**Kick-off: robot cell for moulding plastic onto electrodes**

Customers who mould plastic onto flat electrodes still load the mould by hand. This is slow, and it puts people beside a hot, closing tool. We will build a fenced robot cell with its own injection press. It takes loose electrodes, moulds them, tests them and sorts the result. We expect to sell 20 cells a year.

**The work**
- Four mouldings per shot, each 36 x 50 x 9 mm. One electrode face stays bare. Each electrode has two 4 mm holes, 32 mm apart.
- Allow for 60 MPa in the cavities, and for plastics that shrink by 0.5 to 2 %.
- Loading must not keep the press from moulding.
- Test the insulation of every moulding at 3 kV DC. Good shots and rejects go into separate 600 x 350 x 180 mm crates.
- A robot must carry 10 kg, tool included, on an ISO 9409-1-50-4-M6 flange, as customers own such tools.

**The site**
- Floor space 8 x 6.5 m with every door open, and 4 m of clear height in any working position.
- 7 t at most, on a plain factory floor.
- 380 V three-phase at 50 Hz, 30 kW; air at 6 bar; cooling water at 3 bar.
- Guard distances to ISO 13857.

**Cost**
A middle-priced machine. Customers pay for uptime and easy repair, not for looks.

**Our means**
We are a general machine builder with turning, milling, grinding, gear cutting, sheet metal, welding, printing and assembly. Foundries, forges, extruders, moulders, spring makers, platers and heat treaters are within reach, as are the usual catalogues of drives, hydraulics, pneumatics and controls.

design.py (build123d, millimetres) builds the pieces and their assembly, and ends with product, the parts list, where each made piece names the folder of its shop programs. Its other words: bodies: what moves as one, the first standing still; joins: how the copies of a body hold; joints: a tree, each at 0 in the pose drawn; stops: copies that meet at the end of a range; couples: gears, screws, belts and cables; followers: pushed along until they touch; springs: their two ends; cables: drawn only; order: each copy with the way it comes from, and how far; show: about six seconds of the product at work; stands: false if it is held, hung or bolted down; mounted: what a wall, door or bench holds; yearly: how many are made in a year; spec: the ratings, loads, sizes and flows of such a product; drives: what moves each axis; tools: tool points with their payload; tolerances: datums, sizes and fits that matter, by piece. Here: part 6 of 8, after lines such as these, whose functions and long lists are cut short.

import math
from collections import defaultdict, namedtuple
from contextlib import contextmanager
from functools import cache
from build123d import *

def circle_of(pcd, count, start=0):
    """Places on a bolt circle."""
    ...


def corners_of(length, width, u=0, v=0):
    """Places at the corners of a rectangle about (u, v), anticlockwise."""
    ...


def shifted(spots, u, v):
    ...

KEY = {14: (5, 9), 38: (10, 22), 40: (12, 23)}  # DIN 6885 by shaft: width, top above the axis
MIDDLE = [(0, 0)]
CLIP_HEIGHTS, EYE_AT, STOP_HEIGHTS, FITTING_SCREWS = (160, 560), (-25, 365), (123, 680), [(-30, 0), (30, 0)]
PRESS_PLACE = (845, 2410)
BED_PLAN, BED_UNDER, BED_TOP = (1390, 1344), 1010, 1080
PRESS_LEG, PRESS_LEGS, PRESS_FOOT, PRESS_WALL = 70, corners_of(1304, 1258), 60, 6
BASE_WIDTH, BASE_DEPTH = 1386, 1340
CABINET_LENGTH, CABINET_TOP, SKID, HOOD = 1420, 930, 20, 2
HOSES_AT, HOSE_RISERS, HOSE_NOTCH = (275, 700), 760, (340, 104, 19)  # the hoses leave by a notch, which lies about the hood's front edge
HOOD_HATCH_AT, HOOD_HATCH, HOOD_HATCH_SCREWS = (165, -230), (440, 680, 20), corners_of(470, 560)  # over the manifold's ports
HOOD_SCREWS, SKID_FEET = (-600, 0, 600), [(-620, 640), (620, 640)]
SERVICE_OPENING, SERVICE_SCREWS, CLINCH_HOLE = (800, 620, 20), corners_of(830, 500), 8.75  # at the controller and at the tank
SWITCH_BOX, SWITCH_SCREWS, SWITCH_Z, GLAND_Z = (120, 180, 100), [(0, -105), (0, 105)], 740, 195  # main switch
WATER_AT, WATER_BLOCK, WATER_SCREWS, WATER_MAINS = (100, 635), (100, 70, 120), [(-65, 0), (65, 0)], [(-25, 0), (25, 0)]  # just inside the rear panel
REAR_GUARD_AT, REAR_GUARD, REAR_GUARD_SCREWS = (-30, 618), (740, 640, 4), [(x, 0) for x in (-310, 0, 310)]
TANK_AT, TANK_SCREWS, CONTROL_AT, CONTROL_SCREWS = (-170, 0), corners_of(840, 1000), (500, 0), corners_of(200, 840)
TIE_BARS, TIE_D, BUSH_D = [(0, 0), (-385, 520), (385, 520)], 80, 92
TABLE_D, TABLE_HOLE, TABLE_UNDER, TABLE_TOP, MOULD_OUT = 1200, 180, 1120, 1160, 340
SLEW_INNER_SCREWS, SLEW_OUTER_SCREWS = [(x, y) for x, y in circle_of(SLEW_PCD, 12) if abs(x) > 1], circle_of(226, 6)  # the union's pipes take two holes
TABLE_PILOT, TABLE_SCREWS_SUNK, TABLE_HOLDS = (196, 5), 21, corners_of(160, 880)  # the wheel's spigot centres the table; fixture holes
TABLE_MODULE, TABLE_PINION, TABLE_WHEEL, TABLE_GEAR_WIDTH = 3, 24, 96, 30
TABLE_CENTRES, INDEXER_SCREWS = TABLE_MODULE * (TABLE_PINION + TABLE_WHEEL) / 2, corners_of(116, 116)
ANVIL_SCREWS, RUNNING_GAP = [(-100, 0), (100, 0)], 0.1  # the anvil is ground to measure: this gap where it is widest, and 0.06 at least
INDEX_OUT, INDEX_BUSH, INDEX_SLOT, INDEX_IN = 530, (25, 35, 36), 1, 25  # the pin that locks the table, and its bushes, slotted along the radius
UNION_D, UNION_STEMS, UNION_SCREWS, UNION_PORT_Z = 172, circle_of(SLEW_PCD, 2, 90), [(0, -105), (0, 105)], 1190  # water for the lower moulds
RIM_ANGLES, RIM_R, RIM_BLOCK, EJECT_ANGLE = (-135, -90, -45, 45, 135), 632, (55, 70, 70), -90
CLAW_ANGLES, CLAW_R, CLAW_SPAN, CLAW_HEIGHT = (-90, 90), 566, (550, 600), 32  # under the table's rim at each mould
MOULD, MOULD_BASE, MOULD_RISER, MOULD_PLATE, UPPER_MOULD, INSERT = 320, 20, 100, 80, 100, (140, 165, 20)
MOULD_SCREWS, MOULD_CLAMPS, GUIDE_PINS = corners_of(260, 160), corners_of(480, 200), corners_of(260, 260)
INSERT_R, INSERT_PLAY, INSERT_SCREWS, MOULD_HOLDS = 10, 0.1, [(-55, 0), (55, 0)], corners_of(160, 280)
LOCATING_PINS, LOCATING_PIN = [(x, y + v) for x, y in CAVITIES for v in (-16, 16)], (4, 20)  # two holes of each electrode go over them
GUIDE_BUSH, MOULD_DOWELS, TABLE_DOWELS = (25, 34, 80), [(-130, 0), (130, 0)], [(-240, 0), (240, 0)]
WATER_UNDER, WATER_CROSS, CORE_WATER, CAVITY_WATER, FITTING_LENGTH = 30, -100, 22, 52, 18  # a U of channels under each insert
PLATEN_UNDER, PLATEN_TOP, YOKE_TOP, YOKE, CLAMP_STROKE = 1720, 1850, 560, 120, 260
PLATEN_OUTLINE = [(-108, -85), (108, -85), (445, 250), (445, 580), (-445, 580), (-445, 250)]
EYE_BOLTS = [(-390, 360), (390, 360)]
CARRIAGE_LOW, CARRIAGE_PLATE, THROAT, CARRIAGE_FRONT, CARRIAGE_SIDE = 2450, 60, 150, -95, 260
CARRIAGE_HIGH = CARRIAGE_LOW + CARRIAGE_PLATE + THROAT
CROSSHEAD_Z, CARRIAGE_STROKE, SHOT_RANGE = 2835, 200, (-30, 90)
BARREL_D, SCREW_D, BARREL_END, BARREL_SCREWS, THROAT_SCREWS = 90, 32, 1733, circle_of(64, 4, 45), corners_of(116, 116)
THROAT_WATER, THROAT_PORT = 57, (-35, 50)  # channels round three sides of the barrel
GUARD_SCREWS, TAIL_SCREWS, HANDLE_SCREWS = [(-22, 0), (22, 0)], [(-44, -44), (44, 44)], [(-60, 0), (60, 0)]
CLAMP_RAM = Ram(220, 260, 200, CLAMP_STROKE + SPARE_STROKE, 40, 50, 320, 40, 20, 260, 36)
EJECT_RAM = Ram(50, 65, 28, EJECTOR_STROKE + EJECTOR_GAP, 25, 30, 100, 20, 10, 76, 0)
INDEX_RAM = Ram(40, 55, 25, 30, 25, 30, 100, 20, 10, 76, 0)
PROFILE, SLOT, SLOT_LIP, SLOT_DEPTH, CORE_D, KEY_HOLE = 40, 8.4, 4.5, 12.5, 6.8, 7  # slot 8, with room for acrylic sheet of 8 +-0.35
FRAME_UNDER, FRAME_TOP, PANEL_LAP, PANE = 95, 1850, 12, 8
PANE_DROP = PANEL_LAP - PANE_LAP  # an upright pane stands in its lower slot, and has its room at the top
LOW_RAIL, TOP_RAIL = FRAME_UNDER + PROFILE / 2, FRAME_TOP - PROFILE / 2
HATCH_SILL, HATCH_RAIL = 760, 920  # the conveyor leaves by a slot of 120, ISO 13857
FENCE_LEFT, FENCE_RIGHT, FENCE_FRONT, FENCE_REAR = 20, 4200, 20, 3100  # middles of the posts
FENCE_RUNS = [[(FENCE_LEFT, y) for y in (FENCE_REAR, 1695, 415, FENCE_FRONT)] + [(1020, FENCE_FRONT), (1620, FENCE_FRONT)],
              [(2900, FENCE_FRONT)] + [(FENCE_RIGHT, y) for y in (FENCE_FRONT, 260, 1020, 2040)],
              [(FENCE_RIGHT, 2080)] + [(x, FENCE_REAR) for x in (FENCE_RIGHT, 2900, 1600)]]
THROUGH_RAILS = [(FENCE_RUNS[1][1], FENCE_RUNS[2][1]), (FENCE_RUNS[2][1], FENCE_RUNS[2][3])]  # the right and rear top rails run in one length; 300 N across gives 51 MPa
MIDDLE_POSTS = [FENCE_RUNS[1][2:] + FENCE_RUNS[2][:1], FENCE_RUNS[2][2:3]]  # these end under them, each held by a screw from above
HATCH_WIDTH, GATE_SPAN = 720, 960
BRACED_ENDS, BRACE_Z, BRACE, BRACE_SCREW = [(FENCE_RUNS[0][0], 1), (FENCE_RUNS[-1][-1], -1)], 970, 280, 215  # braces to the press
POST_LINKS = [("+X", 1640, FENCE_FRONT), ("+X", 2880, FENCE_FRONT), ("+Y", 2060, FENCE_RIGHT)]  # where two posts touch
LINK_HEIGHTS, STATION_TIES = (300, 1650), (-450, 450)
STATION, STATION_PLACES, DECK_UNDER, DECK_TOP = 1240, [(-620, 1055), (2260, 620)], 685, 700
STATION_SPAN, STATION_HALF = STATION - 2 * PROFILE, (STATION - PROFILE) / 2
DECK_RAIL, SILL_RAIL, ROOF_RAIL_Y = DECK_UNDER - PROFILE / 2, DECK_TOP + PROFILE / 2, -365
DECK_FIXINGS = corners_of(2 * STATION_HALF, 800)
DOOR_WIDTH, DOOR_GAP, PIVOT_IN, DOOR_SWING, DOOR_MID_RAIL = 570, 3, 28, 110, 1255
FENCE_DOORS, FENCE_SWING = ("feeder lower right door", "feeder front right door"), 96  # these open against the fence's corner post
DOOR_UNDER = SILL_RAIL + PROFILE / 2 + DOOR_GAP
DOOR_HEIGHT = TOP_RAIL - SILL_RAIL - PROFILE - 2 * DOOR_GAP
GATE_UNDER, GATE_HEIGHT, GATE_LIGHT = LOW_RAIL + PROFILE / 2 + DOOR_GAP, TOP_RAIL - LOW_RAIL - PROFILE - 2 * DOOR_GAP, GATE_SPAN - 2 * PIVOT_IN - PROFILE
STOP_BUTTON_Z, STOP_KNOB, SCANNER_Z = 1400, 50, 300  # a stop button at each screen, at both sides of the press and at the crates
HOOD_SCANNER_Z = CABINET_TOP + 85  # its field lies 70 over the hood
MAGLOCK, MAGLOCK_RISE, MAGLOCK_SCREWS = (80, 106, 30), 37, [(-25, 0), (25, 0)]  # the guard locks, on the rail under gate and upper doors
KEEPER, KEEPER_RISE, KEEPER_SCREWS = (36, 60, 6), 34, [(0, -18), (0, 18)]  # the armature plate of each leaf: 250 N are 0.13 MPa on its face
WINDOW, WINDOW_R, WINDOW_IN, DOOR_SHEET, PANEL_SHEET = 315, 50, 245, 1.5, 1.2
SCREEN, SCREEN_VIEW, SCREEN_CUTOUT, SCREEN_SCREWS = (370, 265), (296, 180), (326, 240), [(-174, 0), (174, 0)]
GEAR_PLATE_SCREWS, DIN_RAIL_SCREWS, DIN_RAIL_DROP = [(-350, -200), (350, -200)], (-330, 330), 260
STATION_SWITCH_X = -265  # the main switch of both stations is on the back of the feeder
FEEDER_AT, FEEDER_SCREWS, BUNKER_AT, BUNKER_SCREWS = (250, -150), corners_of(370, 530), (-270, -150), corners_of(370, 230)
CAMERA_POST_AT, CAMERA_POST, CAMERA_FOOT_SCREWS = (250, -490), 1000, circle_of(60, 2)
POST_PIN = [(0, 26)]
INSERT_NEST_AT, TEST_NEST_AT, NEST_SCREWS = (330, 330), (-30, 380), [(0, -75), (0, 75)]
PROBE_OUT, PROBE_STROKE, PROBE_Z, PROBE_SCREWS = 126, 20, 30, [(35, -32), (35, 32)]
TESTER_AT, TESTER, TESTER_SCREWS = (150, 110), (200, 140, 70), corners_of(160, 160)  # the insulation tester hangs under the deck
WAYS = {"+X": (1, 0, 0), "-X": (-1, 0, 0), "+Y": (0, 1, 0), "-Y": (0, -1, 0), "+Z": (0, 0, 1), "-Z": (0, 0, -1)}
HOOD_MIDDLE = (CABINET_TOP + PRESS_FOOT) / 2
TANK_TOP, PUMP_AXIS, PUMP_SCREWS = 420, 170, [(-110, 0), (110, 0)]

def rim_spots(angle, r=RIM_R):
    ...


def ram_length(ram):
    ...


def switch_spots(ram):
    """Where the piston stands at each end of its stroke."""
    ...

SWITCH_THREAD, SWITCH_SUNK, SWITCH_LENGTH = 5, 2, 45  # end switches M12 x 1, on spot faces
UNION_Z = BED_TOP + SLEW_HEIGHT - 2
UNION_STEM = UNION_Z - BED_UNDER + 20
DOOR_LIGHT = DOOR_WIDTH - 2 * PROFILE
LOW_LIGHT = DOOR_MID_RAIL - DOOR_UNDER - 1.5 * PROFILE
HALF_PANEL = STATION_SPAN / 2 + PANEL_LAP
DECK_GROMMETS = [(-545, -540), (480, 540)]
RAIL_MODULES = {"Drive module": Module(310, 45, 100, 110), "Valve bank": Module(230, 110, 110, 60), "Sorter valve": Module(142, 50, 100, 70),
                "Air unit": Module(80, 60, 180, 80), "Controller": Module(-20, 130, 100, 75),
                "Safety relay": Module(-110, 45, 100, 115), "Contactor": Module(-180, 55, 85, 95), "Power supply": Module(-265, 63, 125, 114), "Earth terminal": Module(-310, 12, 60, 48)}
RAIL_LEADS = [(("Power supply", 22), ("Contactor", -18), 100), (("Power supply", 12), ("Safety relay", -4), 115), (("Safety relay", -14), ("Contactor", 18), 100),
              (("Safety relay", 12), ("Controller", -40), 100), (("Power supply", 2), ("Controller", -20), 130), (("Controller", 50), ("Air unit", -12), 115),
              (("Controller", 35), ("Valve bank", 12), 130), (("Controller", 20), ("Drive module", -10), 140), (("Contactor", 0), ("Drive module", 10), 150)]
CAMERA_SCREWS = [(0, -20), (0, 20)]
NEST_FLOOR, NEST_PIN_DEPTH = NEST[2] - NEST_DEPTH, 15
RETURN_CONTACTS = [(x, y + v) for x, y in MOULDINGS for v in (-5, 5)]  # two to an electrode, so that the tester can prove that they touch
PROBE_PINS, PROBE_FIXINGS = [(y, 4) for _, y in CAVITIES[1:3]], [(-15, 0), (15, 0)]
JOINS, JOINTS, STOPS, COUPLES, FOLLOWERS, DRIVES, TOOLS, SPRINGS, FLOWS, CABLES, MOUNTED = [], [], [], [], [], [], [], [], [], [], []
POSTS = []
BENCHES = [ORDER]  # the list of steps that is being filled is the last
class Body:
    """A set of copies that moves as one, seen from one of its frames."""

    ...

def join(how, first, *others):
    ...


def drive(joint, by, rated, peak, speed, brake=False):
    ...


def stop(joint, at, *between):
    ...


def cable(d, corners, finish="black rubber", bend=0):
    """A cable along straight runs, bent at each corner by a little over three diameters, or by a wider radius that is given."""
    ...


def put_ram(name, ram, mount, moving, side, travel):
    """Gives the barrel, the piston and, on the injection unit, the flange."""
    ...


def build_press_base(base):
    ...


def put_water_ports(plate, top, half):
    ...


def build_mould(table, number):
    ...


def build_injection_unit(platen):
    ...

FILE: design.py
def build_press():
    base = Body("frame", Pos(*PRESS_PLACE))
    table, platen, gear_z = base.at(Location(), "table"), base.at(Location(), "platen"), TABLE_UNDER - TABLE_GEAR_WIDTH
    pinion = base.at(Pos(TABLE_CENTRES, 0, 0) * Rot(0, 0, 180 / TABLE_PINION), "table pinion")
    skid, tank = build_press_base(base)
    with base.group("bed", travel=700):
        bed, = base.fit("Bed", "+Z", BED_UNDER)
        join("press", bed, *base.fit("Tie bush", "+Z", BED_TOP, TIE_BARS, 80))
        indexer = base.step([base.on("-Z", BED_UNDER, (TABLE_CENTRES, 0)).copy("Index motor"), pinion.on("-Z", BED_UNDER).copy("Index shaft")], "-Z", 120)
        base.fit("Cap screw M12x40", "-Z", BED_UNDER - 16, shifted(INDEXER_SCREWS, TABLE_CENTRES, 0), 380)
        clamp = put_ram("Clamp", CLAMP_RAM, base.on("-Z", BED_UNDER, (0, MOULD_OUT)), platen.name, "+Z", 50)
        base.fit("Cap screw M20x70", "-Z", BED_UNDER - CLAMP_RAM.plate, corners_of(CLAMP_RAM.pitch, CLAMP_RAM.pitch, 0, MOULD_OUT))
        eject = put_ram("Ejector", EJECT_RAM, base.on("-Z", BED_UNDER, (0, -MOULD_OUT)), "ejector", "+Z", 120)
        base.fit("Cap screw M10x35", "-Z", BED_UNDER - EJECT_RAM.plate, corners_of(EJECT_RAM.pitch, EJECT_RAM.pitch, 0, -MOULD_OUT))
        lock = put_ram("Lock", INDEX_RAM, base.on("-Z", BED_UNDER, (0, -INDEX_OUT)), "index pin", "+Z", 150)
        base.fit("Cap screw M10x35", "-Z", BED_UNDER - INDEX_RAM.plate, corners_of(INDEX_RAM.pitch, INDEX_RAM.pitch, 0, -INDEX_OUT))
        join("press", bed, *base.fit("Guide bush", "+Z", BED_UNDER, [(0, -INDEX_OUT)], 150))
        with pinion.group("table pinion"):
            small = pinion.put("Table pinion", Pos(0, 0, gear_z))
            pinion.fit("Set screw M6x6", "+X", KEY[40][1] + 6, [(0, gear_z - 8)])
        platen.fit("Tie bar", "+Z", YOKE_TOP, TIE_BARS, 600)
        platen.put("Yoke", Pos(0, 0, YOKE_TOP - YOKE), "-Z")
        platen.fit("Tie bolt", "-Z", YOKE_TOP - YOKE, TIE_BARS + [(0, MOULD_OUT)], 190)
        base.step([base.copy("Slewing ring inner", Pos(0, 0, BED_TOP)), table.copy("Slewing ring outer", Pos(0, 0, BED_TOP))], travel=700)
        base.fit("Cap screw M10x35", "+Z", BED_TOP + 13, SLEW_INNER_SCREWS, 50)
        wheel, = table.fit("Table wheel", "+Z", gear_z, travel=700)
        base.fit("Anvil", "+Z", BED_TOP, [(0, MOULD_OUT)])
        base.fit("Sunk screw M10x60", "+Z", TABLE_UNDER - RUNNING_GAP, shifted(ANVIL_SCREWS, 0, MOULD_OUT))
        with table.group("table", travel=700):
            join("press", *table.fit("Table", "+Z", TABLE_UNDER), *table.fit("Index bush", "+Z", TABLE_UNDER, [(0, -INDEX_OUT), (0, INDEX_OUT)]))
            for angle in CLAW_ANGLES:
                table.put("Table claw", Rot(0, 0, angle) * Pos(0, 0, TABLE_UNDER), "-Z")
                table.fit("Sunk screw M10x60", "-Z", TABLE_UNDER - CLAW_HEIGHT, rim_spots(angle, CLAW_R))
        table.fit("Cap screw M10x50", "+Z", TABLE_TOP - TABLE_SCREWS_SUNK, SLEW_OUTER_SCREWS)
        base.step([base.copy("Union core", Pos(0, 0, UNION_Z)), table.copy("Union ring", Pos(0, 0, UNION_Z))], travel=750)
        table.fit("Cap screw M6x20", "+Z", TABLE_TOP + 8, UNION_SCREWS)
        base.fit("Nut M10", "-Z", BED_UNDER, UNION_STEMS, 30)
    base.fit("Sunk screw M12x110", "+Z", BED_TOP, PRESS_LEGS)
    base.step([base.copy("Rim block", Rot(0, 0, a) * Pos(0, 0, BED_TOP)) for a in RIM_ANGLES if a != EJECT_ANGLE])
    base.put("Hold-down block", Rot(0, 0, EJECT_ANGLE) * Pos(0, 0, BED_TOP), "-Y")
    base.fit("Sunk screw M10x90", "+Z", BED_TOP + RIM_BLOCK[2], [spot for a in RIM_ANGLES for spot in rim_spots(a)])
    studs = [build_mould(table, number) for number in (1, 2)]
    with platen.group("platen"):
        platen.fit("Platen", "+Z", PLATEN_UNDER)
        platen.fit("Eye bolt", "+Z", PLATEN_TOP, EYE_BOLTS)
        mould, face = platen.on("-Z", PLATEN_UNDER, (0, MOULD_OUT)), UPPER_MOULD - 10
        join("press", "Platen-1", *mould.pin_pair(0, MOULD_DOWELS))
        join("press", mould.put("Cavity plate"), *mould.fit("Guide pin", "+Z", face, GUIDE_PINS))
        put_water_ports(mould, face, CAVITY_WATER)
        mould.fit("Sunk screw M12x110", "+Z", face, MOULD_SCREWS)
        back = mould.on("+Z", face + 5 - INSERT[2])
        with back.group("cavity insert"):
            join("press", back.put("Cavity insert"), back.put("Sprue bush", side="-Z"))
        mould.fit("Cap screw M8x30", "+Z", face - 4, INSERT_SCREWS, 50)
        switch = platen.on("-Y", PLATEN_OUTLINE[0][1], (0, PLATEN_UNDER + 50))
        switch.put("Platen sensor")
        switch.fit("Cap screw M6x20", "+Z", 10, FITTING_SCREWS, 60)
    platen.fit("Sunk tie bolt", "+Z", PLATEN_TOP, TIE_BARS[:1], 200)
    platen.fit("Tie stud", "+Z", PLATEN_UNDER, TIE_BARS[1:], 200)
    platen.fit("Tie nut", "+Z", PLATEN_TOP, TIE_BARS[1:], 220)
    unit, carriage, head, heaters = build_injection_unit(platen)
    base.fit("Rear guard", "+Z", BED_TOP, [REAR_GUARD_AT], 20)
    BENCHES[-1][-1].update({"from": base.way("+Y"), "travel": 100})  # its foot slides in from behind
    base.fit("Button screw M8x20", "+Z", BED_TOP + REAR_GUARD[2], shifted(REAR_GUARD_SCREWS, *REAR_GUARD_AT))
    rear = CABINET_LENGTH / 2 + HOOD
    panels = [skid.on("+X", BASE_WIDTH / 2, (0, HOOD_MIDDLE)), skid.on("+Y", rear, (TANK_AT[0], HOOD_MIDDLE))]
    isolator, hatch = skid.on("+Y", rear, (CONTROL_AT[0], SWITCH_Z)), skid.on("+Z", CABINET_TOP, HOOD_HATCH_AT)
    with skid.group("hood", "+Y", 1500):
        hood = skid.on("-Z", CABINET_TOP).put("Hood", Rot(0, 0, 90))
        back, = skid.fit("Hood back", "+Y", CABINET_LENGTH / 2, [(0, HOOD_MIDDLE)])
        join("weld", hood, back)  # MAG, stitched
        for sheet, face, spots in ((hood, panels[0], SERVICE_SCREWS), (hood, hatch, HOOD_HATCH_SCREWS), (back, panels[1], SERVICE_SCREWS), (back, isolator, SWITCH_SCREWS)):
            join("press", sheet, *face.fit("Clinch nut M6", "-Z", -HOOD, spots, 10))
        gland = skid.on("+Y", rear, (CONTROL_AT[0], GLAND_Z))
        gland.put("Supply gland")
        gland.fit("Gland nut", "-Z", -HOOD)
        join("snap", hood, *base.fit("Hose grommet", "+Z", CABINET_TOP, [(HOSES_AT[0], BASE_DEPTH / 2)]))
    for side, level in (("+X", BASE_WIDTH / 2), ("-X", -BASE_WIDTH / 2)):
        skid.fit("Button screw M6x12", side, level, [(y, PRESS_FOOT + SKID / 2) for y in HOOD_SCREWS])
    for face in panels:
        with face.group("service panel"):
            face.put("Service panel")
            face.fit("Lid handle", "+Z", HOOD)
            face.fit("Button screw M6x12", "-Z", 0, HANDLE_SCREWS)
        face.fit("Button screw M6x12", "+Z", HOOD, SERVICE_SCREWS)
    hatch.put("Hood hatch")
    hatch.fit("Button screw M6x12", "+Z", HOOD, HOOD_HATCH_SCREWS)
    isolator.put("Main switch")
    isolator.fit("Cap screw M6x20", "+Z", 10, SWITCH_SCREWS)

    base.at(Pos(0, -INDEX_OUT, BED_UNDER), "index pin").joint("index pin", base, "-Z", (0, INDEX_RAM.stroke), "slide")
    table.on("+Z", BED_TOP + 13).joint("table", base, "+Z", (0, 180), after={"index pin": INDEX_RAM.stroke})
    pinion.on("+Z", BED_UNDER).joint(pinion.name, base)
    platen.on("+Z", BED_TOP, (0, MOULD_OUT)).joint("clamp", base, "-Z", (0, CLAMP_STROKE), "slide")
    base.at(Pos(0, -MOULD_OUT, BED_UNDER), "ejector").joint("ejector", base, "+Z", (0, EJECT_RAM.stroke), "slide")
    COUPLES.append({"follows": pinion.name, "drive": "table", "ratio": -TABLE_WHEEL / TABLE_PINION, "between": [small, wheel]})
    FOLLOWERS.extend({"joint": f"ejector plate {k + 1}", "between": [stud, eject[1]], "toward": -1} for k, stud in enumerate(studs))
    stop("clamp", 0, clamp[1], clamp[0])
    stop("clamp", CLAMP_STROKE, "Cavity insert-1", "Core insert-2")
    for name, ram, parts in (("ejector", EJECT_RAM, eject), ("index pin", INDEX_RAM, lock)):
        for at in (0, ram.stroke):
            stop(name, at, parts[1], parts[0])
    drive("table", indexer, 900, 1800, 90, True)
    drive("clamp", clamp[:2], 600000, 660000, 110)  # closes by its weight, prefilled from the tank; opens with 115 kN
    drive("ejector", eject[:2], 20000, 27000, 100)
    drive("index pin", lock[:2], 3000, 3400, 100)

    # hoses from the manifold, cables from the controller
    manifold, control = tank.point(190, -480, TANK_TOP) - base.point(), skid.point(CONTROL_AT[0], -390, 0) - base.point()
    port = lambda x, z: base.via((manifold.X + x, manifold.Y, manifold.Z + z))
    for x, z in ((-40, BED_UNDER - 60), (0, BED_UNDER - ram_length(CLAMP_RAM) + 20)):
        wall = MOULD_OUT + math.sqrt((CLAMP_RAM.od / 2) ** 2 - 20 ** 2)
        rise = base.via((manifold.X + x, 580, manifold.Z + 140), (manifold.X + x, 580, z)) if x else []
        cable(20, port(x, 140) + rise + base.via((manifold.X + x, wall, z)))
    for d, ram, y, lane, rise in ((14, EJECT_RAM, -MOULD_OUT, -220, 100), (10, INDEX_RAM, -INDEX_OUT, -280, 75)):
        for k, z in enumerate((BED_UNDER - 30, BED_UNDER - ram_length(ram) + 12)):
            x, height = lane + 30 * k, manifold.Z + rise
            cable(d, port(-50 + 25 * k, rise) + base.via((manifold.X - 50 + 25 * k, 800 - 30 * k, height), (x, 800 - 30 * k, height), (x, y, height), (x, y, z), (-ram.od / 2, y, z)))
    ends = [(ram.od / 2 - SWITCH_SUNK + SWITCH_LENGTH, y, BED_UNDER - z) for ram, y in ((INDEX_RAM, -INDEX_OUT), (EJECT_RAM, -MOULD_OUT)) for _, z in switch_spots(ram)]
    for k, (start, y, z) in enumerate(ends):
        x = 520 - 12 * k
        cable(5, base.via((start, y, z), (x, y, z), (x, y, 720), (x, control.Y, 720)))
    cable(12, base.via((control.X - 60, control.Y, 690), (control.X - 60, 200, 690), (TABLE_CENTRES + 20, 200, 690), (TABLE_CENTRES + 20, 65, 690)))
    cable(16, tank.via((-110, 50, TANK_TOP + 340), (420, 50, TANK_TOP + 340), (420, 50, 620), (CONTROL_AT[0] - TANK_AT[0] - 125, 50, 620)))
    cable(40, tank.via((-190, -300, TANK_TOP), (-190, -300, TANK_TOP + PUMP_AXIS - 90)))  # suction
    cable(25, tank.via((-102, -280, TANK_TOP + 150), (120, -280, TANK_TOP + 120)))  # pressure
    cable(25, tank.via((190, 40, TANK_TOP + 30), (190, 160, TANK_TOP + 30), (50, 260, TANK_TOP + 30), (50, 435, TANK_TOP + 30)))  # return, through the cooler
    cable(25, tank.via((30, 490, TANK_TOP + 200), (-60, 490, TANK_TOP + 200), (-60, 490, TANK_TOP)))
    cable(75, base.via((-130, 982, manifold.Z), (-130, 982, 750), (-130, 640, 750), (-70, MOULD_OUT + 112, 900)))  # prefill
    under, y = SWITCH_Z - SWITCH_BOX[1] / 2, rear + 88
    cable(18, skid.via((CONTROL_AT[0] + 36, y, 0), (CONTROL_AT[0] + 36, y, under)))
    cable(18, skid.via((CONTROL_AT[0], y, under), (CONTROL_AT[0], y, GLAND_Z), (CONTROL_AT[0], 390, GLAND_Z)))
    for k, z in enumerate(heaters):
        x, level = 8 * k - 12, CARRIAGE_LOW - 28 + 6 * k
        start = [(x, BARREL_D / 2 + 26, z + 55), (x, 98, z + 55)] if z > PLATEN_TOP else [(14, 66, z + 80), (24, 68, z + 125), (x, 98, z + 175)]
        cable(6, carriage.via(*start, (x, 98, level), (-CARRIAGE_SIDE, 98, level)), "grey fabric")
    cable(4, carriage.via((0, 29, BARREL_END - 32), (0, 32, BARREL_END - 26), (0, 32, BARREL_END - 5), (32, 56, BARREL_END - 5), (32, 56, PLATEN_TOP + 60), (32, 105, PLATEN_TOP + 120),
                          (32, 105, CARRIAGE_LOW - 15), (-CARRIAGE_SIDE, 105, CARRIAGE_LOW - 15)), "grey fabric")
    middle = CARRIAGE_HIGH - THROAT / 2
    lift_ports, shot_ports, motor_port = (PLATEN_TOP + 140, PLATEN_TOP + 470), (middle - 50, middle + 50), CROSSHEAD_Z + 160
    level_run = lambda body, z, *spots: body.via(*((*spot, z) for spot in spots))
    throat_z, mould_z, over = CARRIAGE_HIGH - THROAT + THROAT_PORT[1], PLATEN_UNDER - UPPER_MOULD + 10 + WATER_UNDER, PLATEN_TOP + 200
    water = [(10, level_run(carriage, throat_z, (126 * s, 300), (126 * s, THROAT_PORT[0]), ((THROAT / 2 + FITTING_LENGTH) * s, THROAT_PORT[0]))) for s in (-1, 1)]
    water += [(10, unit.via((x, 270, over), (x, 270, mould_z), (x, y, mould_z), (MOULD / 2 + FITTING_LENGTH, y, mould_z))) for x, y in ((220, CAVITY_WATER), (240, -CAVITY_WATER))]
    oil = [(24, level_run(head, motor_port + 30 * s, (25 * s, 200), (25 * s, 74))) for s in (-1, 1)]  # DN 16
    oil += [(20, level_run(carriage, z + 8 * s, (150 * s, 300), (150 * s, 36))) for s in (-1, 1) for z in shot_ports]  # DN 12
    oil += [(20, level_run(unit, z, (185, 330), (185, 200))) for z in lift_ports]
    leads = [(d, level_run(carriage, middle + z, (-100, 300), (-100, 98), (-CARRIAGE_SIDE, 98))) for d, z in ((14, 0), (10, 18))]
    leads += [(7, level_run(carriage, middle + 15, (276, 300), (276, -36))), (7, unit.via((300, 260, over)) + level_run(unit, PLATEN_TOP + 12, (300, 260), (300, -220), (30, -445)) + switch.via((30, 35, 20)))]
    lines, block = water + oil + leads, skid.point(*WATER_AT, PRESS_FOOT + SKID + WATER_BLOCK[2]) - base.point()

    def from_water_block(k, lane, *spots):
        """The k-th water hose, along a lane between tank and controller."""
        x, z = block.X + 35 - 14 * k, 276 + 14 * k
        return [(x, block.Y, block.Z), (x, block.Y, z), (lane, block.Y, z), *((*spot, z) for spot in spots)]

    for k, (d, run) in enumerate(lines):  # side by side through the hood's notch
        x, y = HOSES_AT[0] + (sum(size + 4 for size, _ in lines[:k]) - sum(size + 4 for size, _ in lines[k + 1:])) / 2, HOSES_AT[1]
        level, port_y = manifold.Z + 90, manifold.Y + 40 * k  # the corner inside the hood is the slack
        start = (from_water_block(k + 2, 300, (300, y), (x, y)) if k < len(water) else [(x, control.Y, level), (x, y, level)] if k >= len(water + oil) else
                 [(manifold.X + 70, port_y, level), (x, port_y, level), (x, y, level)])
        riser = unit.at(Location(), run[0][0]).via((x, HOSE_RISERS - MOULD_OUT + 140, PLATEN_UNDER - 200), (x, HOSE_RISERS - MOULD_OUT, max(run[0][1].Z, over)))
        cable(d, base.via(*start, (x, y, CABINET_TOP + 100)) + riser + run)
    for k, (x, (_, y)) in enumerate(zip((280, 260), UNION_STEMS[::-1])):  # over the yoke to the table's union
        cable(10, base.via(*from_water_block(k, x, (x, 625)), (x, 625, 620), (x, y, 620), (0, y, 620), (0, y, UNION_Z - UNION_STEM)))
    for spot in shifted(WATER_MAINS, *WATER_AT):
        cable(19, skid.via((*spot, 0), (*spot, PRESS_FOOT + SKID)))
    for z in lift_ports:  # on to the second lift cylinder
        cable(20, unit.via((135, 150, z), (-60, 150, z), (-118, 92, z), (-118, -83, z), (-149.6, -114.6, z)))
    cable(10, tank.via((260, 20, TANK_TOP + 40), (CONTROL_AT[0] - TANK_AT[0] - 125, 20, TANK_TOP + 40)))
    cable(7, tank.via((330, 380, TANK_TOP + 170), (CONTROL_AT[0] - TANK_AT[0] - 125, 380, TANK_TOP + 170)))


# ---------------------------------------------------------------- frames
def bay(body, start, end):
    """A frame midway between two posts, x along them and z up from the floor, and the clear span."""
    (ax, ay), (bx, by) = start, end
    return body.at(Pos((ax + bx) / 2, (ay + by) / 2) * Rot(0, 0, math.degrees(math.atan2(by - ay, bx - ax)))), round(math.dist(start, end) - PROFILE)


def slot_nut(frame, side, x, z, span):
    """Slides a nut into the slot on one side of a rail that lies along x."""
    spot, middle = ((x, 0), z) if side[1] == "Z" else ((x, z), 0)
    frame.on(side, middle + (PROFILE / 2 - SLOT_LIP) * (1 if side[0] == "+" else -1), spot).put("Hammer nut", side="+X" if x >= 0 else "-X", travel=span / 2 - abs(x) + 20)


def put_rail(frame, span, z, top=FRAME_TOP, nuts=(), pivots=None, piece=None):
    """A rail with its two screws, let down between posts; gives the rail."""
    with frame.group("rail", travel=top - z + PROFILE):
        name, = frame.fit(piece or f"Rail {span}", "+X", -span / 2, [(0, z)], 10)
        for side, x in nuts:
            slot_nut(frame, side, x, z, span)
        for x, way in [(PIVOT_IN - span / 2, "-X"), (span / 2 - PIVOT_IN, "+X")][:1 if span == GATE_SPAN else 2] if pivots else ():
            join("clamp", name, frame.on(pivots, z + (PROFILE if pivots == "+Z" else -PROFILE) / 2, (x, 0)).put("Door pivot", side=way, travel=50))
        for side, sign in (("-X", -1), ("+X", 1)):
            frame.fit("Button screw M8x20", side, sign * (span / 2 + SLOT_LIP), [(0, z)])
    return name


def put_panel(frame, piece, z, x=0, top=FRAME_TOP, y=0):
    return frame.on("-Y", y, (x, z)).put(piece, side="+Y", travel=top)


def put_end_post(floor, spot):
    """Takes its brace on the bench, and is then pushed in under the edge of the press bed."""
    s, end = dict(BRACED_ENDS)[spot], floor.at(Pos(*spot, BRACE_Z))
    toward, away = ("+X", "-X")[::s]
    with floor.group("end post", "+Y"):
        name = floor.put("End post", Pos(*spot, FRAME_UNDER))
        with end.group("brace", travel=FRAME_TOP - BRACE_Z + PROFILE):
            end.fit("Fence brace", toward, s * PROFILE / 2)
            end.fit("Button screw M8x20", away, s * (PROFILE / 2 - SLOT_LIP))
    return name


def put_posts(floor, pieces, spots, wide=()):
    """wide: the places that have room for a station foot."""
    names = [put_end_post(floor, spot) if piece == "End post" else floor.put(piece, Pos(*spot, FRAME_UNDER)) for piece, spot in zip(pieces, spots)]
    POSTS.extend((name, floor.point(*spot)) for name, spot in zip(names, spots))
    MOUNTED.extend(floor.step([floor.copy("Station foot" if spot in wide else "Fence foot", Pos(*spot, FRAME_UNDER)) for spot in spots], "-Z", 20))
    return names


def build_fence():
    floor, middle = Body("frame"), sum(MIDDLE_POSTS, [])
    for run in FENCE_RUNS:
        bays = [bay(floor, a, b) for a, b in zip(run, run[1:])]
        kinds = ["Middle post" if spot in middle else "End post" if spot in dict(BRACED_ENDS) else "Fence post" for spot in run]
        for (frame, span), first_post, start, end in zip(bays, put_posts(floor, kinds, run), run, run[1:]):
            if span == GATE_SPAN:
                put_gate(frame, first_post)
                continue
            sill = HATCH_RAIL if span == HATCH_WIDTH else LOW_RAIL
            put_rail(frame, span, LOW_RAIL)
            if span == HATCH_WIDTH:  # the conveyor is let down between the two meshes
                put_panel(frame, "Low mesh 720", (LOW_RAIL + HATCH_SILL) / 2)
                put_rail(frame, span, HATCH_SILL)
                build_conveyor()
                put_rail(frame, span, HATCH_RAIL)
            if span != STATION:  # arm 1 reaches into the feeding station here
                put_panel(frame, f"Mesh {span}", (sill + TOP_RAIL) / 2)
            if start not in middle and end not in middle:
                put_rail(frame, span, TOP_RAIL)
            if span == STATION:
                frame.washered("Cap screw M6x50", "+Y", PROFILE / 2, [(x, z) for x in STATION_TIES for z in (LOW_RAIL, TOP_RAIL)])
    for side, level, along in POST_LINKS:
        for z in LINK_HEIGHTS:
            place = floor.on(side, level, (along, z))
            link, = floor.step([place.copy("Post connector")], travel=FRAME_TOP)
            join("clamp", link, *(name for name, foot in POSTS if (foot - floor.on(side, level, (along, 0)).point()).length < PROFILE))
    for spot, s in BRACED_ENDS:
        floor.at(Pos(*spot, BRACE_Z)).washered("Cap screw M6x50", "+Y", PROFILE / 2, [(s * (PROFILE / 2 + BRACE_SCREW), 0)])
    build_fence_stops()
    for ends in THROUGH_RAILS:
        put_rail(*bay(floor, *ends), TOP_RAIL)
    floor.fit("Button screw M8x55", "+Z", FRAME_TOP, middle)


def put_on_post(piece, spot, side, z):
    """Screws a unit to a nut that is slid down one of a post's slots."""
    post_frame = Body("frame", Pos(*spot))
    face = post_frame.on(side, sum(WAYS[side]) * PROFILE / 2, (0, z)).at(Rot(0, 0, 180 if side in ("+Y", "-X") else 0))
    post_frame.step([face.copy("Hammer nut", Pos(0, 0, -SLOT_LIP) * Rot(0, 0, 90))], travel=FRAME_TOP - z + 20)
    face.put(piece)
    face.fit("Cap screw M6x20", "+Z", 10, travel=120)
    return face


def to_safety_relay(place, x, y, z):
    """The end of a lead that comes along the floor to a station's safety relay."""
    x += RAIL_MODULES["Safety relay"].x
    return Body("frame", Pos(*place)).via((x, -400, z), (x, y, z), (x, y, MODULE_Z - 50))


def build_fence_stops():
    """Two scanners watch the floor beside the hood and along the mesh next to the table, a third the hood's top and the lane behind it."""
    press, (left, right) = Body("frame", Pos(*PRESS_PLACE)), dict(BRACED_ENDS)
    low = [put_on_post("Safety scanner", spot, side, SCANNER_Z) for spot, side in ((left, "-X"), (right, "+Y"))]
    high = put_on_post("Safety scanner", right, "+Y", HOOD_SCANNER_Z)
    buttons = [put_on_post("Stop button", spot, "+Y", STOP_BUTTON_Z) for spot in (left, right)]
    cable(5, buttons[0].via((0, -20, 20), (0, -880, 20), (PROFILE, -930, 20)) + low[0].via((0, 120, 20), (0, 20, 20)))
    cable(5, buttons[1].via((0, -20, 20)) + high.via((0, 20, 20)))
    cable(8, high.via((0, -110, 20)) + low[1].via((0, 20, 20)))
    for scanner, (_, s) in zip(low, BRACED_ENDS):
        x, y, aside = CONTROL_AT[0] - 20 * s, 520, (60 * s, 12 - SCANNER_Z, 20)
        cable(8, scanner.via((0, -110, 20), (0, 12 - SCANNER_Z, 20), aside)
              + press.via((scanner.point(*aside).X - PRESS_PLACE[0], y, 12), (x, y, 12), (x, y, 300), (x, (BASE_DEPTH + CABINET_LENGTH) / 2 - 390, 300)))
    button = put_on_post("Stop button", FENCE_RUNS[1][2], "+X", STOP_BUTTON_Z)
    cable(5, button.via((0, -20, 6), (0, 12 - STOP_BUTTON_Z, 6), (-60, 12 - STOP_BUTTON_Z, 6)) + to_safety_relay(STATION_PLACES[1], 0, -235, 12))


def hang_door(frame, name, hand, z, span=STATION_SPAN):
    """The frame of a door leaf at its pivot; hand is -1 for the left leaf and 1 for the right."""
    door = frame.at(Pos(hand * (span / 2 - PIVOT_IN), 0, 0), name)
    door.on("+Z", z).joint(name, frame, "+Z" if hand > 0 else "-Z", (0, FENCE_SWING if name in FENCE_DOORS else DOOR_SWING))
    return door


def put_catch(frame, piece, screws, z, leaves, x=0):
    """leaves: joint, the copy that shuts on the catch, and the two that meet when it is wide open."""
    catch = frame.on("+Y", PROFILE / 2, (x, z)).put(piece, Rot(0, 0, 180), travel=10)
    frame.fit("Cap screw M6x20", "+Y", PROFILE / 2 + 10, shifted(screws, x, z), 45)
    for joint, shuts, *opens in leaves:
        stop(joint, 0, shuts, catch)
        if joint in FENCE_DOORS:
            stop(joint, FENCE_SWING, opens[0], "Fence post-3")
        else:
            stop(joint, DOOR_SWING, *opens)


def put_on_stile(edge, piece, z, angle=0):
    face = edge.on("-Y", -PROFILE / 2, (0, z))
    face.put("Hammer nut", Pos(0, 0, -SLOT_LIP) * Rot(0, 0, 90), "+Y", FRAME_TOP - z)
    face.put(piece, Rot(0, 0, angle))
    face.fit("Cap screw M6x20", "+Z", 10, travel=60)


def put_door_furniture(edge, hand, under, height):
    """Handle and keeper on a leaf's free stile; gives the keeper."""
    put_on_stile(edge, "Door handle", under + height / 2, 90 - 90 * hand)
    face = edge.on("+Y", PROFILE / 2, (0, under + KEEPER_RISE))
    for spot in KEEPER_SCREWS:
        face.put("Hammer nut", Pos(*spot, -SLOT_LIP) * Rot(0, 0, 90), "+Y")
    keeper = face.put("Door keeper")
    face.fit("Sunk screw M6x16", "+Z", KEEPER[2], KEEPER_SCREWS)
    return keeper

def put_gate(frame, hinge_post):
    """The way into the cell."""
    reach, top, catch_x = GATE_LIGHT + PROFILE, GATE_UNDER + GATE_HEIGHT, GATE_SPAN / 2 - 45
    put_rail(frame, GATE_SPAN, LOW_RAIL, nuts=[("+Y", catch_x + x) for x, _ in MAGLOCK_SCREWS], pivots="+Z")
    gate = hang_door(frame, "fence gate", -1, GATE_UNDER, GATE_SPAN)
    light = gate.at(Pos(reach / 2, 0, 0))
    with gate.group("gate", travel=FRAME_TOP):
        gate.fit("Gate stile", "+Z", GATE_UNDER, [(0, 0), (reach, 0)])
        bottom = put_rail(light, GATE_LIGHT, GATE_UNDER + PROFILE / 2, top)
        put_panel(light, f"Mesh {GATE_LIGHT}", GATE_UNDER + GATE_HEIGHT / 2)
        put_rail(light, GATE_LIGHT, top - PROFILE / 2, top)
        keeper = put_door_furniture(gate.at(Pos(reach, 0, 0)), -1, GATE_UNDER, GATE_HEIGHT)
    put_rail(frame, GATE_SPAN, TOP_RAIL, pivots="-Z")
    put_catch(frame, "Guard lock", MAGLOCK_SCREWS, LOW_RAIL, [(gate.name, keeper, bottom, hinge_post)], catch_x)
    x = catch_x + 110
    cable(4, frame.via((catch_x + 40, 27, LOW_RAIL), (x, 27, LOW_RAIL), (x, 27, 12), (x, 200, 12)) + to_safety_relay(STATION_PLACES[1], -12, -235, 12))


def put_upper_doors(frame, name, posts, screen):
    put_rail(frame, STATION_SPAN, SILL_RAIL, nuts=[("+Y", x) for x, _ in MAGLOCK_SCREWS], pivots="+Z")
    leaves, top, reach = [], DOOR_UNDER + DOOR_HEIGHT, DOOR_WIDTH - PROFILE
    for hand, post_name in zip((-1, 1), posts):
        door, split = hang_door(frame, f"{name} {'left' if hand < 0 else 'right'} door", hand, DOOR_UNDER), screen and hand < 0
        light = door.at(Pos(-hand * reach / 2, 0, 0))
        with door.group("door", travel=DOOR_HEIGHT + 60):
            door.fit("Screen door stile" if split else "Door stile", "+Z", DOOR_UNDER, [(0, 0), (-hand * reach, 0)])
            bottom = put_rail(light, DOOR_LIGHT, DOOR_UNDER + PROFILE / 2, top)
            if split:
                put_panel(light, "Half pane", DOOR_UNDER + PROFILE + LOW_LIGHT / 2 - PANE_DROP)
                put_rail(light, DOOR_LIGHT, DOOR_MID_RAIL, top)
                z = (DOOR_MID_RAIL + top - PROFILE / 2) / 2
                put_panel(light, "Fascia", z)
                face = light.on("-Y", -PANE / 2, (0, z))
                join("glue", *face.step([face.copy(piece) for piece in ("Touchscreen", "Screen bezel", "Screen glass")]))  # bonded as sold
                face.fit("Cap screw M4x14", "-Z", -PANE, SCREEN_SCREWS)
                lead = light.via((-120, 30, z - SCREEN_CUTOUT[1] / 2), (-120, 30, DOOR_MID_RAIL + 50)) + door.via((25, 32, DOOR_MID_RAIL + 50), (25, 32, DOOR_UNDER + 250))
                cable(6, lead + frame.via((-535, 62, DECK_TOP + 40), (-535, 62, 600), (20, 380, 600), (20, 380, MODULE_Z + 50)))
            else:
                put_panel(light, "Door pane", DOOR_UNDER + DOOR_HEIGHT / 2 - PANE_DROP)
            put_rail(light, DOOR_LIGHT, top - PROFILE / 2, top)
            edge = door.at(Pos(-hand * reach, 0, 0))
            keeper = put_door_furniture(edge, hand, DOOR_UNDER, DOOR_HEIGHT)
            if split:
                put_on_stile(edge, "Stop button", STOP_BUTTON_Z)
                z, relay = STOP_BUTTON_Z + STOP_KNOB, RAIL_MODULES["Safety relay"].x
                lead = edge.via((0, -PROFILE / 2, z), (0, 42, z), (0, 42, DOOR_MID_RAIL)) + door.via((25, 42, DOOR_MID_RAIL), (25, 42, DOOR_UNDER + 250))
                cable(5, lead + frame.via((-545, 48, DECK_TOP + 40), (-545, 48, 550), (relay, 365, 550), (relay, 365, MODULE_Z + 50)))
        leaves.append((door.name, keeper, bottom, post_name))
    put_catch(frame, "Guard lock", MAGLOCK_SCREWS, SILL_RAIL, leaves)


MODULE_Z = DECK_UNDER - DIN_RAIL_DROP


def build_cabinet(name, place, uprights, deck_piece, ties=(), sorter=False):
    """The part under the deck, which both stations share; gives the station's frame, its posts and its four sides from the front, anticlockwise."""
    floor, spots = Body("frame", Pos(*place)), corners_of(2 * STATION_HALF, 2 * STATION_HALF)
    posts = put_posts(floor, uprights, spots, [s for s in spots if floor.point(*s).Y > FENCE_FRONT])
    sides, middle, leaves = [bay(floor, spots[k], spots[(k + 1) % 4])[0] for k in range(4)], (LOW_RAIL + DECK_RAIL) / 2, []
    put_rail(sides[0], STATION_SPAN, LOW_RAIL, pivots="+Z")
    for hand, post_name in zip((-1, 1), posts):
        door = hang_door(sides[0], f"{name} lower {'left' if hand < 0 else 'right'} door", hand, middle)
        leaf = door.on("+Y", -PROFILE / 2, (0, middle)).at(Rot(0, 0, 90 + 90 * hand))
        with door.group("lower door", travel=FRAME_TOP):
            sheet = leaf.put("Lower door")
            join("glue", sheet, leaf.put("Lower window", Pos(WINDOW_IN, 0, DOOR_SHEET)))  # elastic tape
        leaves.append((door.name, sheet, sheet, post_name))
    put_rail(sides[0], STATION_SPAN, DECK_RAIL, nuts=[("+Y", 0)], pivots="-Z")
    put_catch(sides[0], "Door catch", MIDDLE, DECK_RAIL, leaves)  # nothing moves behind these doors
    for k, side in enumerate(sides[1:]):
        put_rail(side, STATION_SPAN, LOW_RAIL, nuts=() if k else ties)
        for x in (-HALF_PANEL / 2, HALF_PANEL / 2):
            side.on("+Y", -PANE / 2, (x, middle)).put("Side panel", side="-Y", travel=FRAME_TOP)
        put_rail(side, STATION_SPAN, DECK_RAIL, nuts=[("+Z", y) for _, y in DECK_FIXINGS[1:3] if k != 1])
    with floor.group("deck", travel=FRAME_TOP):
        join("snap", *floor.fit(deck_piece, "+Z", DECK_UNDER), *floor.fit("Deck grommet", "+Z", DECK_TOP, DECK_GROMMETS))
        y = GEAR_PLATE_SCREWS[0][1]
        floor.on("-Z", DECK_UNDER, (0, y)).put("Gear plate", Rot(0, 0, 180))
        floor.fit("Button screw M6x12", "-Z", DECK_UNDER - 2, GEAR_PLATE_SCREWS)
        panel = floor.on("-Y", y + 28, (0, MODULE_Z))
        top_hat = panel.put("Top hat rail")
        panel.fit("Button screw M4x12", "+Z", 1, [(x, 0) for x in DIN_RAIL_SCREWS])
        panel.fit("Nut M4", "-Z", -2, [(x, 0) for x in DIN_RAIL_SCREWS], 20)
        for piece, module in RAIL_MODULES.items():
            if sorter or not piece.startswith("Sorter"):
                join("clamp", top_hat, panel.put(piece, Pos(module.x, 0, 0), "-X", 750))
    floor.fit("Sunk screw M6x25", "+Z", DECK_TOP, DECK_FIXINGS)
    terminal = lambda name, along, z: (RAIL_MODULES[name].x + along, -RAIL_MODULES[name].height / 2, z)
    hanging = lambda start, end, drop: panel.via(start, (start[0], -drop, start[2]), (end[0], -drop, end[2]), end)
    for start, end, drop in RAIL_LEADS:
        z = 24 if "Contactor" in (start[0], end[0]) else 14
        cable(6, hanging(terminal(*start, z), terminal(*end, z), drop))
    cable(6, hanging(terminal("Air unit", 12, 25), terminal("Valve bank", -12, 25), 115), "blue plastic")
    if sorter:  # its valve has a branch of its own behind the dump valve, reduced to 2.5 bar
        cable(6, hanging(terminal("Air unit", 22, 36), terminal("Sorter valve", 2, 36), 115), "blue plastic")
        cable(4, hanging(terminal("Controller", 58, 32), terminal("Sorter valve", 18, 32), 160))
    cable(4, hanging(terminal("Earth terminal", 0, 20), terminal("Power supply", -15, 20), 100), "green plastic")
    earth = RAIL_MODULES["Earth terminal"].x
    cable(4, panel.via((earth, 30, 20), (earth, 180, 20)) + floor.via((*GEAR_PLATE_SCREWS[0], DECK_UNDER - 5)), "green plastic")
    cable(10, panel.via(terminal("Air unit", 0, 44), (RAIL_MODULES["Air unit"].x, -MODULE_Z, 44)), "blue plastic")
    relay = RAIL_MODULES["Safety relay"].x
    cable(4, sides[0].via((-40, 27, SILL_RAIL), (-560, 27, SILL_RAIL), (-560, 66, SILL_RAIL), (-560, 66, 580), (relay, 380, 580), (relay, 380, MODULE_Z + 50)))
    cable(4, sides[0].via((-30, 34, DECK_RAIL - 30), (-30, 100, DECK_RAIL - 30), (relay + 12, 400, DECK_RAIL - 30), (relay + 12, 400, MODULE_Z + 50)))
    return floor, posts, sides


def screw_down(deck, piece, place, spots):
    name, = deck.fit(piece, "+Z", 0, [place])
    deck.washered("Cap screw M6x20", "+Z", 10, shifted(spots, *place), 45)
    return name


def put_nest(deck, piece, place):
    spot = deck.at(Pos(*place))
    with spot.group("nest"):
        nest = spot.put(piece)
        if piece == "Nest":
            join("press", nest, *spot.fit("Locating pin", "+Z", NEST_FLOOR - NEST_PIN_DEPTH, LOCATING_PINS, 30))
        else:
            join("press", nest, *spot.step([spot.copy("Return contact", Pos(*contact)) for contact in RETURN_CONTACTS], "-Z", 40))
    spot.washered("Cap screw M6x20", "+Z", 10, NEST_SCREWS, 45)


def under_deck(floor, k, module, x=0):
    """The way of the k-th lead through the deck's rear hole to a module on the rail."""
    u, v = shifted(circle_of(24, 5), *DECK_GROMMETS[1])[k]
    z, x = 620 - 14 * k, RAIL_MODULES[module].x + x
    return floor.via((u, v, DECK_TOP + 24 + 9 * k), (u, v, z), (u, -200, z), (x, -200, z), (x, -200, MODULE_Z + RAIL_MODULES[module].height / 2))


def build_feeding_station():
    ties = [("-Y", x) for x in STATION_TIES]
    floor, posts, sides = build_cabinet("feeder", STATION_PLACES[0], ["Station post"] * 4, "Feeding deck", ties)
    deck = floor.on("+Z", DECK_TOP)
    put_upper_doors(sides[0], "feeder front", posts[:2], True)
    put_upper_doors(sides[3], "feeder side", (posts[3], posts[0]), False)
    relay = RAIL_MODULES["Safety relay"].x
    cable(4, sides[3].via((40, 27, SILL_RAIL), (526, 27, SILL_RAIL)) + sides[0].via((-547, 74, SILL_RAIL), (-547, 74, 565), (relay - 12, 380, 565), (relay - 12, 380, MODULE_Z + 50)))
    screw_down(deck, "Tray feeder", FEEDER_AT, FEEDER_SCREWS)
    screw_down(deck, "Bunker", BUNKER_AT, BUNKER_SCREWS)
    put_nest(deck, "Nest", INSERT_NEST_AT)
    post = deck.at(Pos(*CAMERA_POST_AT))
    with post.group("camera post"):
        join("press", post.put("Camera foot"), post.put("Camera post"), *post.fit("Dowel 6x40", "+Y", -20, POST_PIN))
    post.fit("Cap screw M6x20", "+Z", 10, CAMERA_FOOT_SCREWS, 45)
    deck.fit("Camera arm", "+Z", CAMERA_POST, [CAMERA_POST_AT])
    deck.fit("Sunk screw M10x30", "+Z", CAMERA_POST + 10, [CAMERA_POST_AT])
    deck.fit("Camera", "-Z", CAMERA_POST, [FEEDER_AT])
    deck.fit("Cap screw M6x20", "+Z", CAMERA_POST + 10, shifted(CAMERA_SCREWS, *FEEDER_AT))
    put_rail(sides[1], STATION_SPAN, SILL_RAIL)
    put_rail(sides[2], STATION_SPAN, SILL_RAIL, nuts=[("-Y", y - STATION_SWITCH_X) for _, y in SWITCH_SCREWS])
    put_panel(sides[2], "Rear pane", (SILL_RAIL + TOP_RAIL) / 2 - PANE_DROP)
    with floor.group("roof", travel=80):
        flanks = [floor.at(Pos(x, 0, 0) * Rot(0, 0, 90)) for x in (-STATION_HALF, STATION_HALF)]
        put_rail(flanks[0], STATION_SPAN, TOP_RAIL, pivots="-Z", piece="Roof side rail")
        put_rail(flanks[1], STATION_SPAN, TOP_RAIL, nuts=ties, piece="Roof side rail")
        put_rail(floor.on("-Y", ROOF_RAIL_Y, (0, TOP_RAIL)), STATION_SPAN, 0, STATION_HALF)
        floor.put("Wide roof", Pos(0, (ROOF_RAIL_Y + STATION_HALF) / 2, TOP_RAIL), "+Y", STATION)
        floor.put("Narrow roof", Pos(0, (ROOF_RAIL_Y - STATION_HALF) / 2, TOP_RAIL) * Rot(0, 0, 180), "-Y", STATION)
        for side, more in ((sides[0], {"pivots": "-Z"}), (sides[2], {})):
            put_rail(side, STATION_SPAN, TOP_RAIL, **more)
            BENCHES[-1][-1]["from"] = side.way("-Y")  # these two are pushed onto the sheets' edges
    isolator = floor.on("+Y", STATION / 2, (STATION_SWITCH_X, SILL_RAIL)).at(Rot(0, 0, 90))
    isolator.put("Main switch")
    isolator.fit("Cap screw M6x20", "+Z", 10, SWITCH_SCREWS)
    tester, supply = Body("frame", Pos(*STATION_PLACES[1])), RAIL_MODULES["Power supply"]
    gland = lambda x, z: floor.via(*((STATION_SWITCH_X + x, STATION / 2 + 50, level) for level in (SILL_RAIL - SWITCH_BOX[0] / 2, z)))
    inlet = [(supply.x, -222, 22), (supply.x, -222, MODULE_Z - supply.height / 2)]
    cable(10, gland(-50, 0))
    cable(10, gland(0, 22) + floor.via(*inlet))
    cable(10, gland(50, 22) + floor.via((STATION_SWITCH_X + 50, -480, 22), (760, -480, 22), (760, -735, 22)) + tester.via((supply.x, -300, 22), *inlet))
    press = Body("frame", Pos(*PRESS_PLACE))
    rear = (BASE_DEPTH + CABINET_LENGTH) / 2 - 390
    cable(8, floor.via((relay, -245, MODULE_Z - 50), (relay, -245, 4), (relay, 500, 4)) + press.via((-500, -850, 4), (CONTROL_AT[0], 560, 4), (CONTROL_AT[0], 560, 300), (CONTROL_AT[0], rear, 300)))
    (fx, fy), (px, py), (bx, by) = FEEDER_AT, CAMERA_POST_AT, BUNKER_AT
    cable(6, deck.via((fx + 170, fy + 240, 24), (fx + 170, fy + 300, 24)) + under_deck(floor, 0, "Drive module", -10))
    cable(6, deck.via((bx, by + 80, 42), (bx, 500, 42)) + under_deck(floor, 2, "Drive module", 10))
    cable(5, deck.via((fx + 16, fy - 35, CAMERA_POST - 20), (px + 16, py + 30, CAMERA_POST - 20), (px + 16, py + 30, 60), (520, py + 30, 60), (520, 440, 60))
          + under_deck(floor, 4, "Controller"))


def build_test_station():
    floor, posts, sides = build_cabinet("tester", STATION_PLACES[1], ["Station post"] * 2 + ["Station leg"] * 2, "Test deck", sorter=True)
    deck = floor.on("+Z", DECK_TOP)
    put_nest(deck, "Test nest", TEST_NEST_AT)
    floor.fit("Insulation tester", "-Z", DECK_UNDER, [TESTER_AT])
    floor.fit("Button screw M6x12", "-Z", DECK_UNDER - 3, shifted(TESTER_SCREWS, *TESTER_AT), 90)
    instrument, (right, rear) = floor.at(Pos(*TESTER_AT, DECK_UNDER)), (size / 2 for size in TESTER[:2])
    for n, (x, y) in enumerate(sorted(shifted(RETURN_CONTACTS, *TEST_NEST_AT), reverse=True)):
        socket, z = instrument.point(20 * n - 70, rear) - floor.point(), DECK_UNDER - 20 - 6 * n
        cable(3, floor.via((x, y, DECK_TOP - 10), (x, y, z), (socket.X, y, z), (socket.X, socket.Y, z)))
    cable(6, instrument.via((right, -55, -50), (290, -55, -50)) + floor.via((440, -212, DECK_UNDER - 50), (40, -212, DECK_UNDER - 50), (40, -212, MODULE_Z + 50)))
    for k in range(2):
        mount = deck.at(Pos(*TEST_NEST_AT) * Rot(0, 0, 180 * k) * Pos(PROBE_OUT, 0, 0))
        slide = mount.at(Location(), f"probe {k + 1}")
        by = mount.step([mount.copy("Probe cylinder"), slide.copy("Probe piston")])
        mount.fit("Cap screw M6x20", "+Z", 10, PROBE_SCREWS, 60)
        head = slide.on("-X", -12, (0, PROBE_Z)).put("Probe head", travel=20)
        slide.fit("Cap screw M4x16", "-X", -20, shifted(PROBE_FIXINGS, 0, PROBE_Z))
        join("press", head, *slide.step([slide.on("-X", -12, spot).copy("Test probe") for spot in shifted(PROBE_PINS, 0, PROBE_Z)], "+X", 60))
        slide.on("+Z", PROBE_Z).joint(slide.name, floor, "-X", (0, PROBE_STROKE), "slide")
        for at in (0, PROBE_STROKE):
            stop(slide.name, at, *by[::-1])
        drive(slide.name, by, 200, 240, 200)
        turn_off = mount.point(110, 0, 24 + 18 * k) - floor.point()
        cable(6, mount.via((70, 0, 24 + 18 * k)) + floor.via(tuple(turn_off), (turn_off.X, 480 + 20 * k, turn_off.Z)) + under_deck(floor, 2 * k, "Valve bank", 20 * k), "blue plastic")
        for n, (y, z) in enumerate(PROBE_PINS):
            u, v = shifted(circle_of(24, 5), *DECK_GROMMETS[1])[3 + n]
            drop, socket = -20 - 15 * k, 40 * n - 10
            way = floor.via((u, v + 4 * k, DECK_TOP + 51 + 9 * n), (u, v + 4 * k, DECK_UNDER + drop)) + instrument.via((u - TESTER_AT[0], socket, drop), (right, socket, drop))
            bend = mount.point(130 + 10 * n, y, 0) - floor.point()
            lead = slide.via((-2, y, PROBE_Z + z)) + mount.via((130 + 10 * n, y, PROBE_Z + z)) + floor.via((bend.X, 250 - 10 * n - 20 * k, DECK_TOP + 60), (440, 250 - 10 * n - 20 * k, DECK_TOP + 60))
            cable(3, lead + way, "red plastic")
    feeder, relay = Body("frame", Pos(*STATION_PLACES[0])), RAIL_MODULES["Safety relay"].x + 12
    cable(8, floor.via((relay, -235, MODULE_Z - 50), (relay, -235, 4), (relay, -320, 4)) + feeder.via((740, -755, 4), (740, -500, 4), (relay, -500, 4), (relay, -235, 4), (relay, -235, MODULE_Z - 50)))
    put_upper_doors(sides[0], "tester front", posts[:2], True)
    put_rail(sides[0], STATION_SPAN, TOP_RAIL, pivots="-Z")
